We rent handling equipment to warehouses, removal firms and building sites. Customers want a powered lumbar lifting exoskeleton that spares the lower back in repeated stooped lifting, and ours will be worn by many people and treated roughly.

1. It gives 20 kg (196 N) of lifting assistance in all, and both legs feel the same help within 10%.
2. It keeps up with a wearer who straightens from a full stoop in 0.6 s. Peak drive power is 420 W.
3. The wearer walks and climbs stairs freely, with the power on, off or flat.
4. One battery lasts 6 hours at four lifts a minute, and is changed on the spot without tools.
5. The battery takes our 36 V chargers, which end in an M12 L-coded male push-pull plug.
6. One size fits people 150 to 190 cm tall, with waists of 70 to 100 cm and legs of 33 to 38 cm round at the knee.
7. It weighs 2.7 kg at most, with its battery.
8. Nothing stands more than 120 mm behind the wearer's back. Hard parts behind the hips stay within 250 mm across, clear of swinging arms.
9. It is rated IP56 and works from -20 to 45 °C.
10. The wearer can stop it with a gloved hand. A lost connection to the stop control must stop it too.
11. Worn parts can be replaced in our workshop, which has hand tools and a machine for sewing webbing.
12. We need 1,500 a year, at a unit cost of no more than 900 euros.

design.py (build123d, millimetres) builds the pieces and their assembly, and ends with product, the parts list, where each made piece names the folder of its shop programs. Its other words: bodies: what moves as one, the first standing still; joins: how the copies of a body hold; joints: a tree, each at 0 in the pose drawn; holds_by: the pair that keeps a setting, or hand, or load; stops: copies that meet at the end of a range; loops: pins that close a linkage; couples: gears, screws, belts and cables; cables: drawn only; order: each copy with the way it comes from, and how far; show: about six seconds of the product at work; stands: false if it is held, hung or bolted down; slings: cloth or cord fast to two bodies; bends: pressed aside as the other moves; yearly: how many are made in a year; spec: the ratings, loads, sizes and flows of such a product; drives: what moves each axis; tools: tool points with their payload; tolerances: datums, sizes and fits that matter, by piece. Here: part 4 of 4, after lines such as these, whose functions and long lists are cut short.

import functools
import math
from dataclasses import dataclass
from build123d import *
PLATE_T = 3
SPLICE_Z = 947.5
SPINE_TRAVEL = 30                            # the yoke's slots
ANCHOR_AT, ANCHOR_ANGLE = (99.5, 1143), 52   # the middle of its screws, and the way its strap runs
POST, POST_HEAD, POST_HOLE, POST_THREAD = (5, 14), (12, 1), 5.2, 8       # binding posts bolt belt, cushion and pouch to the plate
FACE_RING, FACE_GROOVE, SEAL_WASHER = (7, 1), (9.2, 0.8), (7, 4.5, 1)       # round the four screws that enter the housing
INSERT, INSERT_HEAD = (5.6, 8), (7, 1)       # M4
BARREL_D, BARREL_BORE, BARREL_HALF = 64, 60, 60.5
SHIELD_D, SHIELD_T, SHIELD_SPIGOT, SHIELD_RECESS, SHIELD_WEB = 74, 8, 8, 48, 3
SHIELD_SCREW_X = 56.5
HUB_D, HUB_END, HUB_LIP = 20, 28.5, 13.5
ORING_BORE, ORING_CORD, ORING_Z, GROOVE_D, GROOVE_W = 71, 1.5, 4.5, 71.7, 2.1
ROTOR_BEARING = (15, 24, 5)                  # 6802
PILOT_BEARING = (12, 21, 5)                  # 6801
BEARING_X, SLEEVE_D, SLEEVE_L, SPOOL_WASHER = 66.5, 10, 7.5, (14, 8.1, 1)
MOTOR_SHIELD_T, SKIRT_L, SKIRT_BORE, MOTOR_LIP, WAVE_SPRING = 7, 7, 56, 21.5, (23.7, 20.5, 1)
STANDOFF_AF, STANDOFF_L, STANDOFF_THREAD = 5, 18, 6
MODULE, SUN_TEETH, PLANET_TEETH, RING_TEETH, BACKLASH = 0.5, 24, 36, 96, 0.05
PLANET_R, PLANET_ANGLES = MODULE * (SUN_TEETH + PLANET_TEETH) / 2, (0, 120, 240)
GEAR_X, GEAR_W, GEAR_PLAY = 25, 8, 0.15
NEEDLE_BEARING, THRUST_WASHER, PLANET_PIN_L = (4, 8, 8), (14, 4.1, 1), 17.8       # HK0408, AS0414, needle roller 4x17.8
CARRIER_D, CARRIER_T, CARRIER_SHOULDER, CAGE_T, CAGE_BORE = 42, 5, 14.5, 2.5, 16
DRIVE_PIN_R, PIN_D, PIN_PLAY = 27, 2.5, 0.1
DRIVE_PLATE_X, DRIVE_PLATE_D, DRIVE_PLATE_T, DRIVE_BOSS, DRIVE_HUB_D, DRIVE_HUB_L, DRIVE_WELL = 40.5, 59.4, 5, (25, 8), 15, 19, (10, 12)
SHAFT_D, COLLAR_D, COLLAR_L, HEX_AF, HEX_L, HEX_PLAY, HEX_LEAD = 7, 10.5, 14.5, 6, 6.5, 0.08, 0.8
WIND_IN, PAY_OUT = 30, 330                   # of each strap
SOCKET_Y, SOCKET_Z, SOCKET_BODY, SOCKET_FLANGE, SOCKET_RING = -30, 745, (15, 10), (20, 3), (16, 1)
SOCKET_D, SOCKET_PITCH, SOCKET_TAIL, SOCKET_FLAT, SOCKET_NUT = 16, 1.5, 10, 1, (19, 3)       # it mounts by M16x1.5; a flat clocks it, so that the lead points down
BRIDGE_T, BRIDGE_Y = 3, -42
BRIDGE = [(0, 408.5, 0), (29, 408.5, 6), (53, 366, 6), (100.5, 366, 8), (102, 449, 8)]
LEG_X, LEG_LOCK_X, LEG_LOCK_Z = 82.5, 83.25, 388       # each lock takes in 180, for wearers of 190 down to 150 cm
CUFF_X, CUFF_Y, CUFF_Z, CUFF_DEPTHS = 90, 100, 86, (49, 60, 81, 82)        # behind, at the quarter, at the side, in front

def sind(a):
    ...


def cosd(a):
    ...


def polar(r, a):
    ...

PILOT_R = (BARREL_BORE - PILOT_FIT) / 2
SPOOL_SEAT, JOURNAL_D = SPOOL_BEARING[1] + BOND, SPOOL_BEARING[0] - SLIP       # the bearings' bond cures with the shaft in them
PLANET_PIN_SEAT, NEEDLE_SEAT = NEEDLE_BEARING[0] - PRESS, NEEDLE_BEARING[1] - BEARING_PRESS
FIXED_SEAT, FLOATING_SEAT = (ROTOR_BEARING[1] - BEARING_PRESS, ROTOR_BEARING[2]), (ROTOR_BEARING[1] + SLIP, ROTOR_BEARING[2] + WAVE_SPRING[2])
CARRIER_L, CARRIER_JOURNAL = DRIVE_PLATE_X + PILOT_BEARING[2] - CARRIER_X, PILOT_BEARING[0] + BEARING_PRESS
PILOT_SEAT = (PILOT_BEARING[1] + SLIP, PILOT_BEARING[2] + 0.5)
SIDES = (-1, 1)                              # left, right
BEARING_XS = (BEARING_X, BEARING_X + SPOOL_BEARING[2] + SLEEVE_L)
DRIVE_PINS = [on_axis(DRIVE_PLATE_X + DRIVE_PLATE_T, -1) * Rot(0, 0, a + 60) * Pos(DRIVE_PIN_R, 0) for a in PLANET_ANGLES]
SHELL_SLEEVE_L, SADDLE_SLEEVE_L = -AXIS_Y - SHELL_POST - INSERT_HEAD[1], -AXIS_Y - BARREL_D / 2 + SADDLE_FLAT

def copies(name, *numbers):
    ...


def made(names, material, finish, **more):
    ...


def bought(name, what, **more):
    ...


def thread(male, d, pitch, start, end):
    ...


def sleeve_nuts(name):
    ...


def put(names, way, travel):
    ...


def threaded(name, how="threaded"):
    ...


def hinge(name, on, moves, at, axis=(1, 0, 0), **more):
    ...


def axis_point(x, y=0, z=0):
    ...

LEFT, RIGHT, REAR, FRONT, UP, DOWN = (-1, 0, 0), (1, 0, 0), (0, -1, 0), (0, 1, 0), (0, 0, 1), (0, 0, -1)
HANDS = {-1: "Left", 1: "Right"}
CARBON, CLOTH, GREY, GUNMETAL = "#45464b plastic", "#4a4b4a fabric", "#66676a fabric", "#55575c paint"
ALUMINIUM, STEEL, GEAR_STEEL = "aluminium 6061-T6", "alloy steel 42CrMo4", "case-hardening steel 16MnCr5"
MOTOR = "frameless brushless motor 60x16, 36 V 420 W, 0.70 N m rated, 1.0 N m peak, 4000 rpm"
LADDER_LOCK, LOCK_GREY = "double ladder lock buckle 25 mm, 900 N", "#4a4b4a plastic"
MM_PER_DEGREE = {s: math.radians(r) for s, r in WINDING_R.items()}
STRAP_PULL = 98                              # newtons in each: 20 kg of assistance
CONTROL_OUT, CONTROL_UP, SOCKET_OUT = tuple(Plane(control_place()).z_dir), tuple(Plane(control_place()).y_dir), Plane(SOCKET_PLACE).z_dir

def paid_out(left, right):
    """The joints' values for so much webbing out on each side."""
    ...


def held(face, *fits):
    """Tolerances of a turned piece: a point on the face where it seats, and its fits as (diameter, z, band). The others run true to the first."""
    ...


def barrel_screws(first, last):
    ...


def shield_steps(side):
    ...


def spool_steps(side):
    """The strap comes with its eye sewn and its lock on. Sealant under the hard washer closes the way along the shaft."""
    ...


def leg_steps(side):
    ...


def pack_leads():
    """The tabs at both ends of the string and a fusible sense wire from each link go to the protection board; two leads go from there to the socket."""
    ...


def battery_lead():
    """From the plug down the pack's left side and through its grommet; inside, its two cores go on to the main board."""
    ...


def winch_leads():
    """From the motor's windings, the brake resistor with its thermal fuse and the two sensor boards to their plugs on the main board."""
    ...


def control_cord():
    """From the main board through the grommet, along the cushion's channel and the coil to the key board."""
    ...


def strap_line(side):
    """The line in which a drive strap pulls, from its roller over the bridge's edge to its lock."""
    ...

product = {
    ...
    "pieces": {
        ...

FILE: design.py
        **made("Control base", "PC-ABS", "black plastic"), **made("Control lid", "PC-ABS", "black plastic"), **made("Keypad", "silicone", "translucent grey rubber"),
        **made("Stop button", "silicone", "black rubber"),
        **made(("Top gasket", "Bottom gasket", "Control gasket"), "foam", "black rubber"),       # closed-cell EPDM
        **made(("Barrel", "End shield", "Motor shield", "Gear shield", "Cage post", "Left spool", "Right spool"), ALUMINIUM, "aluminium"),
        **made(("Carrier", "Planet cage", "Drive plate"), "aluminium 7075-T6", "aluminium"),
        **made(("Ring gear", "Through shaft", "Output shaft"), STEEL, "steel"),
        **made("Planet gear", GEAR_STEEL, "steel"), **made("Rotor shaft", GEAR_STEEL, "steel"), **made("Bearing sleeve", "stainless steel 303", "stainless steel"),
        **made("Guide roller", "acetal (POM)", "black plastic"), **made("Drive pin", "phosphor bronze", "bronze"),
        **made(("Main board", "Encoder board", "Spool sensor board", "Key board"), "FR4", "green plastic"),
        # Every screw that goes into metal has a locking patch on its thread, or is set with medium thread lock.
        **bought("Splice screw", "ISO7380 M3x8", finish="stainless steel"), **sleeve_nuts("Splice nut"), **bought("Anchor screw", "ISO7380 M3x6", finish="stainless steel"), **sleeve_nuts("Anchor nut"),
        **bought("Flap screw", "ISO7380 M3x6", finish="stainless steel"), **bought("Flap washer", "ISO7089 M3", finish="stainless steel"), **sleeve_nuts("Flap nut"),
        **bought("Shell screw", "ISO7380 M4x40", finish="stainless steel"), **bought("Winch screw", "ISO7380 M4x25", finish="stainless steel"),
        **bought("Belt screw", "ISO7380 M3x10", finish="stainless steel"), **bought("Belt washer", "ISO7089 M3", finish="stainless steel"),
        **bought("Binding post", "binding post M3, sleeve 5x14, slotted flat head 12", material="stainless steel 304", finish="stainless steel", threads=[thread(False, 3, 0.5, -POST[1], POST_THREAD - POST[1])]),
        **bought("Shell insert", "headed heat-set insert M4x8 for a 5.6 hole, head 7x1", material="brass C360", finish="brass", threads=[thread(False, 4, 0.7, -INSERT[1], INSERT_HEAD[1])]),
        **bought("Shell sleeve", f"aluminium spacer 7x4.2x{SHELL_SLEEVE_L}", material=ALUMINIUM, finish="aluminium"),
        **bought("Winch sleeve", f"aluminium spacer 7x4.2x{SADDLE_SLEEVE_L}", material=ALUMINIUM, finish="aluminium"), **bought("Board screw", "TAPPING 2.2x6.5"),
        **bought("Keel screw", "TAPPING 2.9x13", finish="stainless steel"), **bought("Screw O-ring", "ORING {}x{}".format(*FACE_RING)),
        **bought("Sealing washer", "bonded sealing washer M4, 4.5x7x1, stainless with NBR lip", material="stainless steel 304", finish="stainless steel"),
        **bought("Barrel screw with thread lock", "ISO7380 M3x8"), **bought("Resistor screw with thread lock", "ISO7380 M3x12"), **bought("Cage screw with thread lock", "ISO7380 M3x18"),
        **bought("Sensor screw", "ISO7380 M2.5x6"), **bought("Key pin", "ISO2338 2.5x4"), **bought("E-clip", "DIN6799 1.9"),
        **bought("Standoff", "hexagon standoff M2.5x18, male and female", material=ALUMINIUM, finish="aluminium",
                 threads=[thread(True, 2.5, 0.45, 0, -STANDOFF_THREAD), thread(False, 2.5, 0.45, STANDOFF_L, STANDOFF_L - STANDOFF_THREAD)]),
        **bought("Brake resistor", "thick-film power resistor 12 ohm 100 W, TO-247, on thermal paste", finish="black plastic", grams=4),
        **bought("Thermal fuse", "thermal fuse 121 C, 10 A at 48 V DC, sleeved, in a screw-down clip", finish="steel", grams=1.5),
        **bought("End screw with thread lock", "ISO7380 M4x8", finish="stainless steel"), **bought("End washer", "ISO7089 M4", finish="stainless steel"),
        **bought("Cover screw", "ISO4762 M3x40", finish="stainless steel"), **bought("Control screw", "TAPPING 2.2x13", finish="stainless steel"), **bought("Control washer", "NYLON M2"),
        **bought("Planet pin", "hardened and ground needle roller DIN 5402-3 4x17.8 G2, 60 HRC", material="bearing steel 100Cr6", finish="steel"),
        **bought("Roller pin", "hardened stainless dowel pin ISO 8734-C1 2.5x40", material="stainless steel 420", finish="stainless steel"), **bought("Strap pin", "ISO2338 3x30", finish="stainless steel"),
        **bought("Spool bearing inner", "BEARING 688"), **bought("Spool bearing outer", "BEARING 688"), **bought("Rotor bearing inner", "BEARING 6802"), **bought("Rotor bearing outer", "BEARING 6802"),
        **bought("Pilot bearing inner", "BEARING 6801"), **bought("Pilot bearing outer", "BEARING 6801"),
        **bought("Wave washer", "bearing preload wave washer 23.7x20.5, 1.8 high when free, 25 N at 1.0", material="spring steel", finish="blackened steel", grams=0.3),
        **bought("Thrust washer", "hardened thrust washer AS0414, 4x14x1", material="bearing steel 100Cr6", finish="steel"),
        **bought("Spool washer", "hardened stainless shim washer DIN 988 8x14x1", material="stainless steel 420", finish="stainless steel"),
        **bought("Needle bearing", "needle roller bearing HK0408", material="steel", finish="steel", grams=1.6),
        **bought("Shaft seal", "radial shaft seal 10x16x4 NBR", material="rubber NBR", finish="black rubber"), **bought("O-ring", f"ORING {ORING_BORE}x{ORING_CORD}"),
        **bought("Motor stator", MOTOR, finish="steel", grams=190), **bought("Motor rotor", MOTOR, finish="steel", grams=58),
        **bought("Encoder washer", "NYLON M2.5"), **bought("Edge grommet", "rubber edge grommet for 2 mm sheet", material="rubber", finish="black rubber"),
        **bought("Encoder magnet", "encoder magnet ring 25x15x3, 14 poles", finish="black plastic", grams=5),
        **bought("Spool sensor magnet", "encoder magnet ring 18x8x3, 2 poles across", finish="black plastic", grams=3),
        **bought("Cell", "lithium-ion 18650, 3.6 V 2.5 Ah 20 A, steel can", material="steel", finish="steel", grams=45), **bought("Cell holder", "cell holder 2x5 for 18650", material="PC-ABS V0", finish="black plastic"),
        **bought("Cell insulator", "self-adhesive fishpaper ring for 18650", material="card", finish="green plastic"),
        **bought("Vent membrane", "self-adhesive ePTFE vent membrane 16, IP67, lets go at 0.5 bar", material="PET", finish="white plastic"),
        **bought("Cell link", "tab strip 8x0.2, nickel-plated steel", material="steel", finish="steel"), **bought("End tab", "angled solder tab 8x0.2, nickel-plated steel", material="steel", finish="steel"),
        **bought("Battery protection board", "10S lithium-ion protection board (BMS) with thermistor, precharge and a 20 A fuse ahead of its switches, 15 A, for the battery 36 V 2.5 Ah 90 Wh", finish="green plastic", grams=12),
        **bought("Battery socket", "M12 L-coded female push-pull panel socket, M16x1.5 front mounting, 63 V 16 A, IP67", finish="nickel", grams=18, threads=[thread(True, SOCKET_D, SOCKET_PITCH, 0, -SOCKET_TAIL)]),
        **bought("Socket nut", "panel nut M16x1.5, 19 across flats", material="brass C360", finish="nickel", threads=[thread(False, SOCKET_D, SOCKET_PITCH, 0, SOCKET_NUT[1])]),
        **bought("Socket O-ring", "ORING {}x{}".format(*SOCKET_RING)),
        **bought("Battery plug", "M12 L-coded male push-pull angled plug, 63 V 16 A, IP67, moulded on its lead", material="PA6", finish="black plastic", grams=20),
        **bought("Lead grommet", "rubber strain relief grommet for 6 mm cord, moulded on the lead", material="rubber", finish="black rubber"),
        **bought("Cover spacer", "aluminium spacer 5x3.2x33", material=ALUMINIUM, finish="aluminium"), **bought("Lead bush", "nylon snap bush 12 mm", material="PA6", finish="black plastic"),
        **bought("Grommet", "rubber strain relief grommet 4x10x2, moulded on the cord", material="rubber", finish="black rubber"), **bought("Strain relief", "rubber strain relief grommet for 4 mm cord, moulded on the cord", material="rubber", finish="black rubber"),
        **bought("Chest buckle", "dual-adjust side-release buckle 25 mm", material="acetal (POM)", finish="black plastic", grams=9),
        **bought("Belt buckle", "dual-adjust side-release buckle 38 mm", material="acetal (POM)", finish="black plastic", grams=14),
        **bought("Side strap lock", LADDER_LOCK, material="acetal (POM)", finish=LOCK_GREY), **bought("Leg strap lock", LADDER_LOCK, material="acetal (POM)", finish=LOCK_GREY),
        **bought("Belt clip", "self-adhesive spring steel belt clip 20x36, jaws 3 apart when free", material="spring steel", finish="blackened steel", flexible=True),
        **bought("Strap slider", "tri-glide slider 25 mm", material="acetal (POM)", finish="black plastic"),
    },
    "bodies": {
        "frame": ["Back plate-1"],
        "yoke": ["Yoke-1", "Spine pad-1", *copies("Shoulder anchor", 1, 2), *copies("Anchor screw", 1, 2, 3, 4), *copies("Anchor nut", 1, 2, 3, 4), "Chest buckle-1",
                 *copies("Side strap lock", 1, 2), *copies("Pad tab", 1, 2), *[f"{hand} {part}-1" for hand in HANDS.values() for part in ("shoulder pad", "top strap", "chest strap")]],
        "carrier": ["Carrier-1", "Planet cage-1", *copies("Planet pin", 1, 2, 3), "Through shaft-1", "Left spool-1", "Strap pin-1", *copies("End screw with thread lock", 1, 2), *copies("End washer", 1, 2),
                    *copies("Spool bearing inner", 1, 2), *copies("Bearing sleeve", 1, 2), "Spool washer-1", "Spool sensor magnet-1", "Pilot bearing inner-1",
                    *copies("Cage post", 1, 2, 3), *copies("Cage screw with thread lock", 1, 2, 3), *copies("Thrust washer", *range(1, 7))],
        "ring": ["Ring gear-1"],
        "right spool": ["Right spool-1", "Output shaft-1", "Drive plate-1", *copies("Drive pin", 1, 2, 3), "Strap pin-2", *copies("End screw with thread lock", 3, 4), *copies("End washer", 3, 4),
                        *copies("Spool bearing inner", 3, 4), *copies("Bearing sleeve", 3, 4), "Spool washer-2", "Pilot bearing outer-1", *copies("E-clip", 1, 2, 3)],
        "rotor": ["Rotor shaft-1", "Motor rotor-1", "Encoder magnet-1", *copies("Rotor bearing inner", 1, 2)],
        **{f"planet {n}": [f"Planet gear-{n}", f"Needle bearing-{n}"] for n in (1, 2, 3)},
        **{f"{hand} strap": [f"Leg strap lock-{n}", f"Lock sleeve-{n}", f"Strap keeper-{n}"] for n, hand in ((1, "left"), (2, "right"))},
        **{f"{hand} leg": [f"Leg strap-{n}", f"Leg cuff-{n}", f"Knee pad-{n}", f"Cuff closure-{n}"] for n, hand in ((1, "left"), (2, "right"))},
    },
    "joins": [
        # Loops round a bar are box-stitched shut. The binding posts clamp the belt, and two screws the pouch's flap; the buckles hang in their straps' loops, and the drive straps' eyes on their pins.
        *[join for n, hand in enumerate(HANDS.values(), 1) for join in (
            *[[part, f"{hand} shoulder pad-1", "sew"] for part in (f"{hand} top strap-1", f"{hand} chest strap-1", f"Pad tab-{n}")],
            [f"{hand} top strap-1", f"Shoulder anchor-{n}", "sew"], [f"Pad tab-{n}", f"Side strap lock-{n}", "sew"],
            [f"{hand} side strap-1", "Back plate-1", "sew"], [f"{hand} side strap-1", f"Side strap lock-{n}", "clamp"], [f"{hand} belt strap-1", "Waist belt-1", "sew"])],
        ["Cushion face-1", "Cushion back-1", "sew"], ["Waist belt-1", "Cushion face-1", "sew"], ["Belt clip-1", "Control base-1", "glue"], ["Belt clip-1", "Waist belt-1", "clamp"],
        *[[f"Pouch {part}-1", "Pouch back-1", "sew"] for part in ("wall", "pad", "strap")], ["Pouch spacer-1", "Pouch wall-1", "glue"],
        ["Pouch closure-1", "Pouch strap-1", "sew"], ["Flap tab-1", "Pouch flap-1", "sew"], ["Flap tab-1", "Strap slider-1", "sew"],
        ["Spine pad-1", "Yoke-1", "glue"],              # along its middle, so that its edges lift off the nuts' slots
        ["Battery lid-1", "Battery tray-1", "weld"],    # by ultrasound, all round the rim
        ["Vent membrane-1", "Battery lid-1", "glue"], ["Battery plug-1", "Battery socket-1", "snap"], *[[f"Cell insulator-{n}", f"Cell-{n}", "glue"] for n in range(1, 11)],
        ["Battery tray-1", "Pouch back-1", "rests"], ["Battery protection board-1", "Battery tray-1", "glue"],
        *[[f"Cell holder-{h}", "Battery tray-1", "glue"] for h in (1, 2)],
        *[[f"Cell-{n}", f"Cell holder-{h}", "press"] for n in range(1, 11) for h in (1, 2)],
        *[[f"Cell link-{n}", f"Cell-{n + k}", "weld"] for n in range(1, 10) for k in (0, 1)], ["End tab-1", "Cell-1", "weld"], ["End tab-2", "Cell-10", "weld"],
        ["Top gasket-1", "Front shell-1", "glue"], ["Bottom gasket-1", "Front shell-1", "glue"], ["Control gasket-1", "Control base-1", "glue"],
        *[[f"Shell insert-{n}", "Rear shell-1", "press"] for n in (1, 2)],       # set with heat; the knurl stands proud of the size drawn
        ["Motor stator-1", "Barrel-1", "glue"], ["Motor rotor-1", "Rotor shaft-1", "glue"], ["Encoder magnet-1", "Rotor shaft-1", "glue"],
        *[[f"Rotor bearing inner-{n}", "Rotor shaft-1", "press"] for n in (1, 2)], ["Rotor bearing outer-2", "Gear shield-1", "press"], ["Pilot bearing inner-1", "Carrier-1", "press"],
        *[[f"Key pin-{n}", "Barrel-1", "press"] for n in (1, 2)], ["Spool sensor magnet-1", "Through shaft-1", "glue"],
        *[[f"Spool bearing outer-{n}", f"End shield-{(n + 1) // 2}", "glue"] for n in (1, 2, 3, 4)],
        *[[f"Shaft seal-{n}", f"End shield-{n}", "press"] for n in (1, 2)],
        *[[f"Needle bearing-{n}", f"Planet gear-{n}", "press"] for n in (1, 2, 3)],
        *[[f"Planet pin-{n}", other, "press"] for n in (1, 2, 3) for other in ("Carrier-1", "Planet cage-1")],
        *[[f"Drive pin-{n}", "Drive plate-1", "press"] for n in (1, 2, 3)], ["Lead bush-1", "Motor shield-1", "snap"],
        *[[f"Roller pin-{n}", f"End shield-{(n + 1) // 2}", "press"] for n in (1, 2, 3, 4)],
        *[join for n, hand in enumerate(HANDS.values(), 1) for join in (
            [f"Strap pin-{n}", f"{hand} spool-1", "press"], [f"{hand} drive strap-1", f"Leg strap lock-{n}", "sew"], [f"{hand} drive strap-1", f"Lock sleeve-{n}", "sew"],
            [f"Leg strap-{n}", f"Leg strap lock-{n}", "clamp"], ["Bridge-1", f"Strap keeper-{n}", "sew"], [f"Leg strap-{n}", f"Leg cuff-{n}", "sew"],
            [f"Knee pad-{n}", f"Leg cuff-{n}", "sew"], [f"Cuff closure-{n}", f"Leg cuff-{n}", "sew"])],       # the pad to the inner end alone, the hook tape to the outer
    ],
    # The winch is the turn of the ring against the carrier: all the webbing that is out. The balance is the whole gear train
    # turning as one, which takes webbing from one leg and gives it to the other. The right spool turns by their difference.
    # The rotor's encoder reads the sum of the two straps and the spool sensor the left one. A counter with a backup cell follows both while the
    # suit is off, so each strap's length is absolute. Its home is the straps drawn out to their eyes, once in the factory and again if the count
    # is ever lost; arming takes no zero. The winch won't arm without the count, and the lamp shows when a leg's lock is taken in too far.
    # Over 180 of webbing, all that a lock takes in, stays on each spool at the end of the travel, where the winch lets go and the straps run free.
    # Past that, the sewn eye holds the pull. The locks can't pass the rollers; wound in so far, the left coil is 1.2 under its flange.
    "joints": [
        hinge("winch", "carrier", "ring", axis_point(GEAR_X + GEAR_W / 2), LEFT, range=[paid_out(v, v)["winch"] for v in (-WIND_IN, PAY_OUT)]),
        hinge("balance", "frame", "carrier", axis_point(-BEARING_XS[1]), range=[paid_out(v, v)["balance"] for v in (-WIND_IN, PAY_OUT)], after={"winch": paid_out(PAY_OUT, 0)["winch"]}, holds_by="load"),
        hinge("right spool", "frame", "right spool", axis_point(BEARING_XS[1]), LEFT),
        hinge("rotor", "carrier", "rotor", axis_point(GEAR_X)),
        *[hinge(f"planet {n}", "carrier", f"planet {n}", axis_point(GEAR_X + GEAR_W / 2, *polar(PLANET_R, a))) for n, a in enumerate(PLANET_ANGLES, 1)],
        *[{"name": f"{hand.lower()} strap", "type": "cord", "on": "frame", "moves": f"{hand.lower()} strap", "at": strap_line(s)[0][1], "axis": [0, 0, -1], "range": [-WIND_IN, PAY_OUT]} for s, hand in HANDS.items()],
        *[hinge(f"{hand.lower()} hip", f"{hand.lower()} strap", f"{hand.lower()} leg", (s * LEG_X, BRIDGE_Y, BRIDGE[2][1]), range=[-45, 90], flexes=f"Leg strap-{(s + 3) // 2}") for s, hand in HANDS.items()],
        {"name": "spine length", "type": "slide", "on": "frame", "moves": "yoke", "at": [0, PLATE_T, SPLICE_Z], "axis": [0, 0, 1], "range": [0, SPINE_TRAVEL], "holds_by": ["Splice nut-2", "Yoke-1"]},
    ],
    "stops": [{"joint": "spine length", "at": 0, "between": ["Yoke-1", "Splice nut-4"]}, {"joint": "spine length", "at": SPINE_TRAVEL, "between": ["Yoke-1", "Splice nut-1"]}],
    "loops": [{"between": ["ring", "right spool"], "at": axis_point(GEAR_X + GEAR_W, *polar(DRIVE_PIN_R, 60)), "axis": [1, 0, 0]}],       # one of the three drive pins; the two turn as one
    "couples": [
        *[{"follows": f"planet {n}", "drive": "winch", "ratio": -RING_TEETH / PLANET_TEETH, "between": [f"Planet gear-{n}", "Ring gear-1"]} for n in (1, 2, 3)],
        {"follows": "rotor", "drive": "planet 1", "ratio": -PLANET_TEETH / SUN_TEETH, "between": ["Rotor shaft-1", "Planet gear-1"]},
        {"follows": "left strap", "drive": "balance", "ratio": MM_PER_DEGREE[-1], "drum": "Left spool-1"},
        {"follows": "right strap", "drive": "right spool", "ratio": MM_PER_DEGREE[1], "drum": "Right spool-1"},
    ],
    "bends": [[f"{hand} drive strap-1", other] for n, hand in enumerate(HANDS.values(), 1) for other in (f"{hand} spool-1", f"Strap pin-{n}")],
    "slings": [*[[f"{hand} drive strap-1", "frame", f"{hand.lower()} strap"] for hand in HANDS.values()], ["Bridge-1", "left strap", "right strap"],
               *[[f"{hand} side strap-1", "frame", "yoke"] for hand in HANDS.values()]],
    # 0.70 N m at the sun gives 2.6 N m at the ring's spool and 3.3 at the carrier's (9 to 1 in all, 95%): 115 N in a strap on its full spool.
    # The 98 N of assistance take 2.2 N m at the ring, and reaching 0.75 m/s in 0.1 s takes 0.15 more.
    "drives": [{"joint": "winch", "with": "balance", "by": ["Motor stator-1", "Motor rotor-1"], "rated": 2.6, "peak": 3.7, "speed": 3800, "brake": False}],
    "tools": [{"on": f"Leg cuff-{n}", "at": [s * LEG_X, CUFF_Y, CUFF_Z - 10], "payload_kg": 10} for n, s in enumerate(SIDES, 1)],
    # 36 V, 15 A: ten cells -> protection board with its fuse -> M12 socket and plug -> lead -> main board J1, its fuse and clamp diode.
    #   Motor, 12 A at its peak and 8.4 A rated: three half bridges with shunts -> J2 (MR30, 15 A) -> three 1 mm2 leads.
    #   Brake resistor, 3.7 A: a comparator with its own reference switches it in at 45.1 V -> J5 -> resistor -> thermal fuse -> J5. It takes 170 W,
    #   and a stoop gives 147 W when the pack is full or cold. If its switch fails on, the fuse on its face opens at 121 C.
    # Standby, 3.3 V, 0.1 mA: a regulator on the main board, for the power key and for the counter, which a backup cell keeps for two weeks without a pack.
    #   Off, nothing else has power, and the pack gives 0.15 mA. The power key, or a bus driven over 44.7 V, starts the converters and the controller
    #   holds them on; it lets go when the key is held for 2 s, after ten idle minutes, or on a low pack.
    # 12 V, 0.3 A: a converter on the main board, for the gate drivers, the brake's comparator and the next converter.
    # 3.3 V, 0.2 A: controller, inertial sensor, radio.
    #   Encoder's Hall sensors and counting latches, and the winding's thermistor: J3 -> nine-core lead. Spool sensor and its latches: J6 -> seven-core lead.
    #   Keys and lamp: 68 ohm, which a crushed cord can't overload -> J4 -> coiled cord. The stop button is normally closed: a press, or a break in
    #   its core or its supply, clears a latch that shuts the gate drivers down, whatever the controller does, and holds it cleared for a second
    #   more. The winch runs free until the power key is pressed anew. Unplugging the pack takes the supply away.
    # Heat: lifting four times a minute loses some 5 W, which the closed housing sheds at 16 K. A stoop that is held loses 24 W, and after
    # a quarter of an hour of that the winding's thermistor makes the controller ease off. The pack is charged through its socket.
    "cables": [
        *[{"d": 0.8, "finish": CLOTH, "through": strap_line(s)} for s in SIDES],
        *pack_leads(), *battery_lead(), *winch_leads(), control_cord(),
    ],
    "order": [
        {"group": "gear shield", "steps": [{"put": ["Gear shield-1"]}, put(["Rotor bearing inner-2", "Rotor bearing outer-2"], LEFT, 20)]},       # pressed by its outer ring, and then by its inner one on the shaft
        {"group": "rotor", "steps": [{"put": ["Rotor shaft-1"]}, put("Motor rotor-1", LEFT, 45), put(["Rotor bearing inner-1", "Rotor bearing outer-1"], LEFT, 20), put("@gear shield", RIGHT, 35)]},
        *[{"group": f"planet {n}", "steps": [{"put": [f"Planet gear-{n}"]}, put(f"Needle bearing-{n}", LEFT, 15)]} for n in (1, 2, 3)],
        {"group": "gears", "steps": [{"put": ["Carrier-1"]}, put(["Pilot bearing inner-1", "Pilot bearing outer-1"], RIGHT, 10), put(copies("Planet pin", 1, 2, 3), LEFT, 20),
                                     put(copies("Thrust washer", 1, 2, 3), LEFT, 20), *[put(f"@planet {n}", LEFT, 20) for n in (1, 2, 3)], put(copies("Thrust washer", 4, 5, 6), LEFT, 10),
                                     put(copies("Cage post", 1, 2, 3), LEFT, 20), put("Planet cage-1", LEFT, 15), put(copies("Cage screw with thread lock", 1, 2, 3), LEFT, 25)]},
        {"group": "lead shield", "steps": [{"put": ["Motor shield-1"]}, put("Lead bush-1", RIGHT, 15), put("Wave washer-1", RIGHT, 20)]},
        {"group": "through shaft", "steps": [{"put": ["Through shaft-1"]}, put("Spool sensor magnet-1", RIGHT, 105)]},
        {"group": "left end", "steps": shield_steps(-1)},
        {"group": "right end", "steps": [*shield_steps(1), put("Output shaft-1", LEFT, 60), put("Drive plate-1", LEFT, 20), put("End washer-4", LEFT, 20), put("End screw with thread lock-4", LEFT, 25),
                                         put(copies("Drive pin", 1, 2, 3), LEFT, 20), put("Ring gear-1", LEFT, 15), *[put(f"E-clip-{n}", Plane(at).x_dir, 6) for n, at in enumerate(DRIVE_PINS, 1)]]},
        {"group": "drive", "steps": [
            {"put": ["Barrel-1"]}, put("Key pin-1", REAR, 8), put("@lead shield", RIGHT, 95), *barrel_screws(1, 3), put("Motor stator-1", RIGHT, 85), put("Key pin-2", REAR, 8),
            put("@rotor", RIGHT, 100), *barrel_screws(4, 5), put("Brake resistor-1", UP, 10), put("Thermal fuse-1", UP, 10), put("Resistor screw with thread lock-1", UP, 15), threaded("Edge grommet-1", "opened"),
            put(copies("Encoder washer", 1, 2), LEFT, 45), put("Encoder board-1", LEFT, 45), put(copies("Standoff", 1, 2), LEFT, 50), put("Encoder magnet-1", LEFT, 40),
            put("Spool sensor board-1", LEFT, 25), put(copies("Sensor screw", 1, 2), LEFT, 25), put("@through shaft", LEFT, 115), put("@left end", LEFT, 55), *barrel_screws(6, 7),
            put("@gears", RIGHT, 45), put("End washer-2", RIGHT, 30), put("End screw with thread lock-2", RIGHT, 35), put("@right end", RIGHT, 45), *barrel_screws(8, 9)]},
        {"group": "rear shell", "steps": [{"put": ["Rear shell-1"]}, put(copies("Shell insert", 1, 2), FRONT, 12)]},
        {"group": "winch", "steps": [{"put": ["Front shell-1"]}, threaded("Grommet-1", "opened"), put("Main board-1", REAR, 45), put(copies("Board screw", 1, 2, 3, 4), REAR, 45), put("Lead grommet-1", REAR, 15),
                                     put("@drive", REAR, 45), put(["Top gasket-1", "Bottom gasket-1"], REAR, 45), put("@rear shell", REAR, 50), put(copies("Keel screw", 1, 2), FRONT, 45),
                                     put(copies("Shell sleeve", 1, 2) + copies("Winch sleeve", 1, 2), FRONT, 30), put(copies("Screw O-ring", 1, 2, 3, 4), FRONT, 10)]},
        *[{"group": f"cell {n}", "steps": [{"put": [f"Cell-{n}"]}, put(f"Cell insulator-{n}", DOWN if n % 2 else UP, 5)]} for n in range(1, 11)],
        {"group": "cells", "steps": [{"put": ["Cell holder-1"]}, *[put(f"@cell {n}", UP, 15) for n in range(1, 11)], put("Cell holder-2", UP, 15),
                                     put(copies("Cell link", 1, 3, 5, 7, 9), DOWN, 10), put(copies("Cell link", 2, 4, 6, 8) + copies("End tab", 1, 2), UP, 10)]},
        {"group": "socket", "steps": [{"put": ["Battery socket-1"]}, put("Socket O-ring-1", -SOCKET_OUT, 12)]},
        {"group": "battery", "steps": [{"put": ["Battery tray-1"]}, put("Battery protection board-1", REAR, 45), put("@socket", SOCKET_OUT, 15), put("Socket nut-1", -SOCKET_OUT, 10), put("@cells", REAR, 45),
                                       put("Battery lid-1", REAR, 15), put("Vent membrane-1", REAR, 5)]},
        {"group": "control", "steps": [{"put": ["Control base-1"]}, put("Key board-1", CONTROL_OUT, 15), put("Strain relief-1", CONTROL_OUT, 15), put("Control gasket-1", CONTROL_OUT, 15), put(["Keypad-1", "Stop button-1"], CONTROL_OUT, 15),
                                       put("Control lid-1", CONTROL_OUT, 20), put(copies("Control washer", 1, 2, 3), CONTROL_OUT, 15), put(copies("Control screw", 1, 2, 3), CONTROL_OUT, 25), put("Belt clip-1", -Vector(CONTROL_OUT), 10)]},
        # Pouch, flap and belt are sewn on the bench, and the harness while the spine is still bare.
        {"group": "pouch", "steps": [{"put": ["Pouch back-1"]}, put("Pouch pad-1", REAR, 50), threaded("Pouch strap-1"), put("Pouch closure-1", FRONT, 10), threaded("Pouch wall-1"), put("Pouch spacer-1", RIGHT, 15)]},
        {"group": "flap", "steps": [{"put": ["Pouch flap-1"]}, put("Strap slider-1", REAR, 10), threaded("Flap tab-1")]},
        {"group": "belt", "steps": [{"put": ["Cushion back-1"]}, put("Cushion face-1", FRONT, 20), put("Waist belt-1", FRONT, 20), put("Belt buckle-1", FRONT, 20), *[threaded(f"{hand} belt strap-1") for hand in HANDS.values()]]},
        {"put": ["Back plate-1"]}, put("Yoke-1", FRONT, 20), put(copies("Splice nut", *range(1, 9)), FRONT, 10), put("Splice plate-1", REAR, 10), put(copies("Splice clamp", 1, 2, 3, 4), REAR, 10),
        put(copies("Splice screw", *range(1, 9)), REAR, 20), put("Spine pad-1", FRONT, 15),
        put(copies("Shoulder anchor", 1, 2), REAR, 10), put(copies("Anchor nut", 1, 2, 3, 4), FRONT, 10), put(copies("Anchor screw", 1, 2, 3, 4), REAR, 15),
        *[step for n, (s, hand) in enumerate(HANDS.items(), 1) for step in (
            threaded(f"{hand} top strap-1"), put(f"{hand} shoulder pad-1", (-s * 0.5, 0.5, -0.7), 20), put(f"Side strap lock-{n}", (s, 0, 0), 15), threaded(f"Pad tab-{n}"), threaded(f"{hand} side strap-1"))],
        put("Chest buckle-1", FRONT, 20), *[threaded(f"{hand} chest strap-1") for hand in HANDS.values()],
        put("@winch", REAR, 30), put(copies("Sealing washer", 1, 2, 3, 4), FRONT, 10), put(copies("Winch screw", 1, 2), FRONT, 30), put(copies("Shell screw", 1, 2), FRONT, 60), *spool_steps(-1), *spool_steps(1),
        put("@belt", FRONT, 20), put(copies("Binding post", 1, 2, 3, 4), FRONT, 25), put("@pouch", REAR, 60), put(copies("Belt washer", 1, 2, 3, 4), REAR, 10), put(copies("Belt screw", 1, 2, 3, 4), REAR, 15),
        put("@control", CONTROL_UP, 45), put("@battery", UP, 135), put("Battery plug-1", SOCKET_OUT, 15), put("@flap", UP, 110),
        put(copies("Flap nut", 1, 2), FRONT, 10), put(copies("Flap washer", 1, 2), REAR, 10), put(copies("Flap screw", 1, 2), REAR, 15),
        put("Bridge-1", FRONT, 20), *leg_steps(-1), *leg_steps(1),
    ],
    "show": [
        {"move": {**paid_out(280, 280), "left hip": 45, "right hip": 45}, "seconds": 1.5},
        {"move": {**paid_out(0, 0), "left hip": 0, "right hip": 0}, "seconds": 1.5},
        {"move": {**paid_out(90, 10), "left hip": 20, "right hip": -15}, "seconds": 0.8},
        {"move": {**paid_out(10, 90), "left hip": -15, "right hip": 20}, "seconds": 0.8},
        {"move": {**paid_out(0, 0), "left hip": 0, "right hip": 0}, "seconds": 0.6},
        {"move": {"spine length": SPINE_TRAVEL}, "seconds": 0.5}, {"move": {"spine length": 0}, "seconds": 0.5},
    ],
    "stands": False,

    "tolerances": {
        "Barrel": held([0, -BARREL_D / 2 + 0.5, BARREL_HALF], (BARREL_BORE, BARREL_HALF / 2, "H7"), (BARREL_BORE, -SHIELD_SCREW_X, "H7")),
        "End shield": held([0, SHIELD_D / 2 - 2, 0], (2 * PILOT_R, -SHIELD_SPIGOT / 2, "js7"), (SPOOL_SEAT, HUB_END / 2, "H7"), (GROOVE_D, ORING_Z, "js9")),
        "Motor shield": held([0, -PILOT_R + 1, MOTOR_SHIELD_T], (2 * PILOT_R, -SKIRT_L / 2, "js7"), (FLOATING_SEAT[0], ROTOR_BEARING[2] / 2, "JS7")),
        "Gear shield": held([0, -PILOT_R + 1, -SKIRT_L], (2 * PILOT_R, -SKIRT_L / 2, "js7"), (FIXED_SEAT[0], ROTOR_BEARING[2] / 2, "JS7")),
        **{name: held([0, COLLAR_D / 2 - 0.5, BEARING_X], (JOURNAL_D, BEARING_XS[1], "js6")) for name in ("Through shaft", "Output shaft")},
        "Carrier": held([0, CARRIER_D / 2 - 1, 0], (CARRIER_JOURNAL, CARRIER_L - PILOT_BEARING[2] / 2, "js6")),
        "Drive plate": held([0, DRIVE_HUB_D / 2 - 1, DRIVE_HUB_L], (PILOT_SEAT[0], PILOT_BEARING[2] / 2, "JS7")),
        "Planet gear": held([0, NEEDLE_BEARING[1] / 2 + 2, 0], (NEEDLE_SEAT, GEAR_W / 2, [-0.006, 0.003])),       # N6
    },
    "spec": {"grams": 2700, "volts": 36, "watts": 420, "ip": 56, "run_hours": 6, "celsius": [-20, 45],
             "loads": [*[{"on": f"Shoulder anchor-{n}", "newtons": STRAP_PULL, "way": [s * cosd(ANCHOR_ANGLE), 0, sind(ANCHOR_ANGLE)]} for n, s in enumerate(SIDES, 1)],
                       *[{"on": f"{hand} spool-1", "newtons": STRAP_PULL, "way": list(DOWN)} for hand in HANDS.values()]]},
}
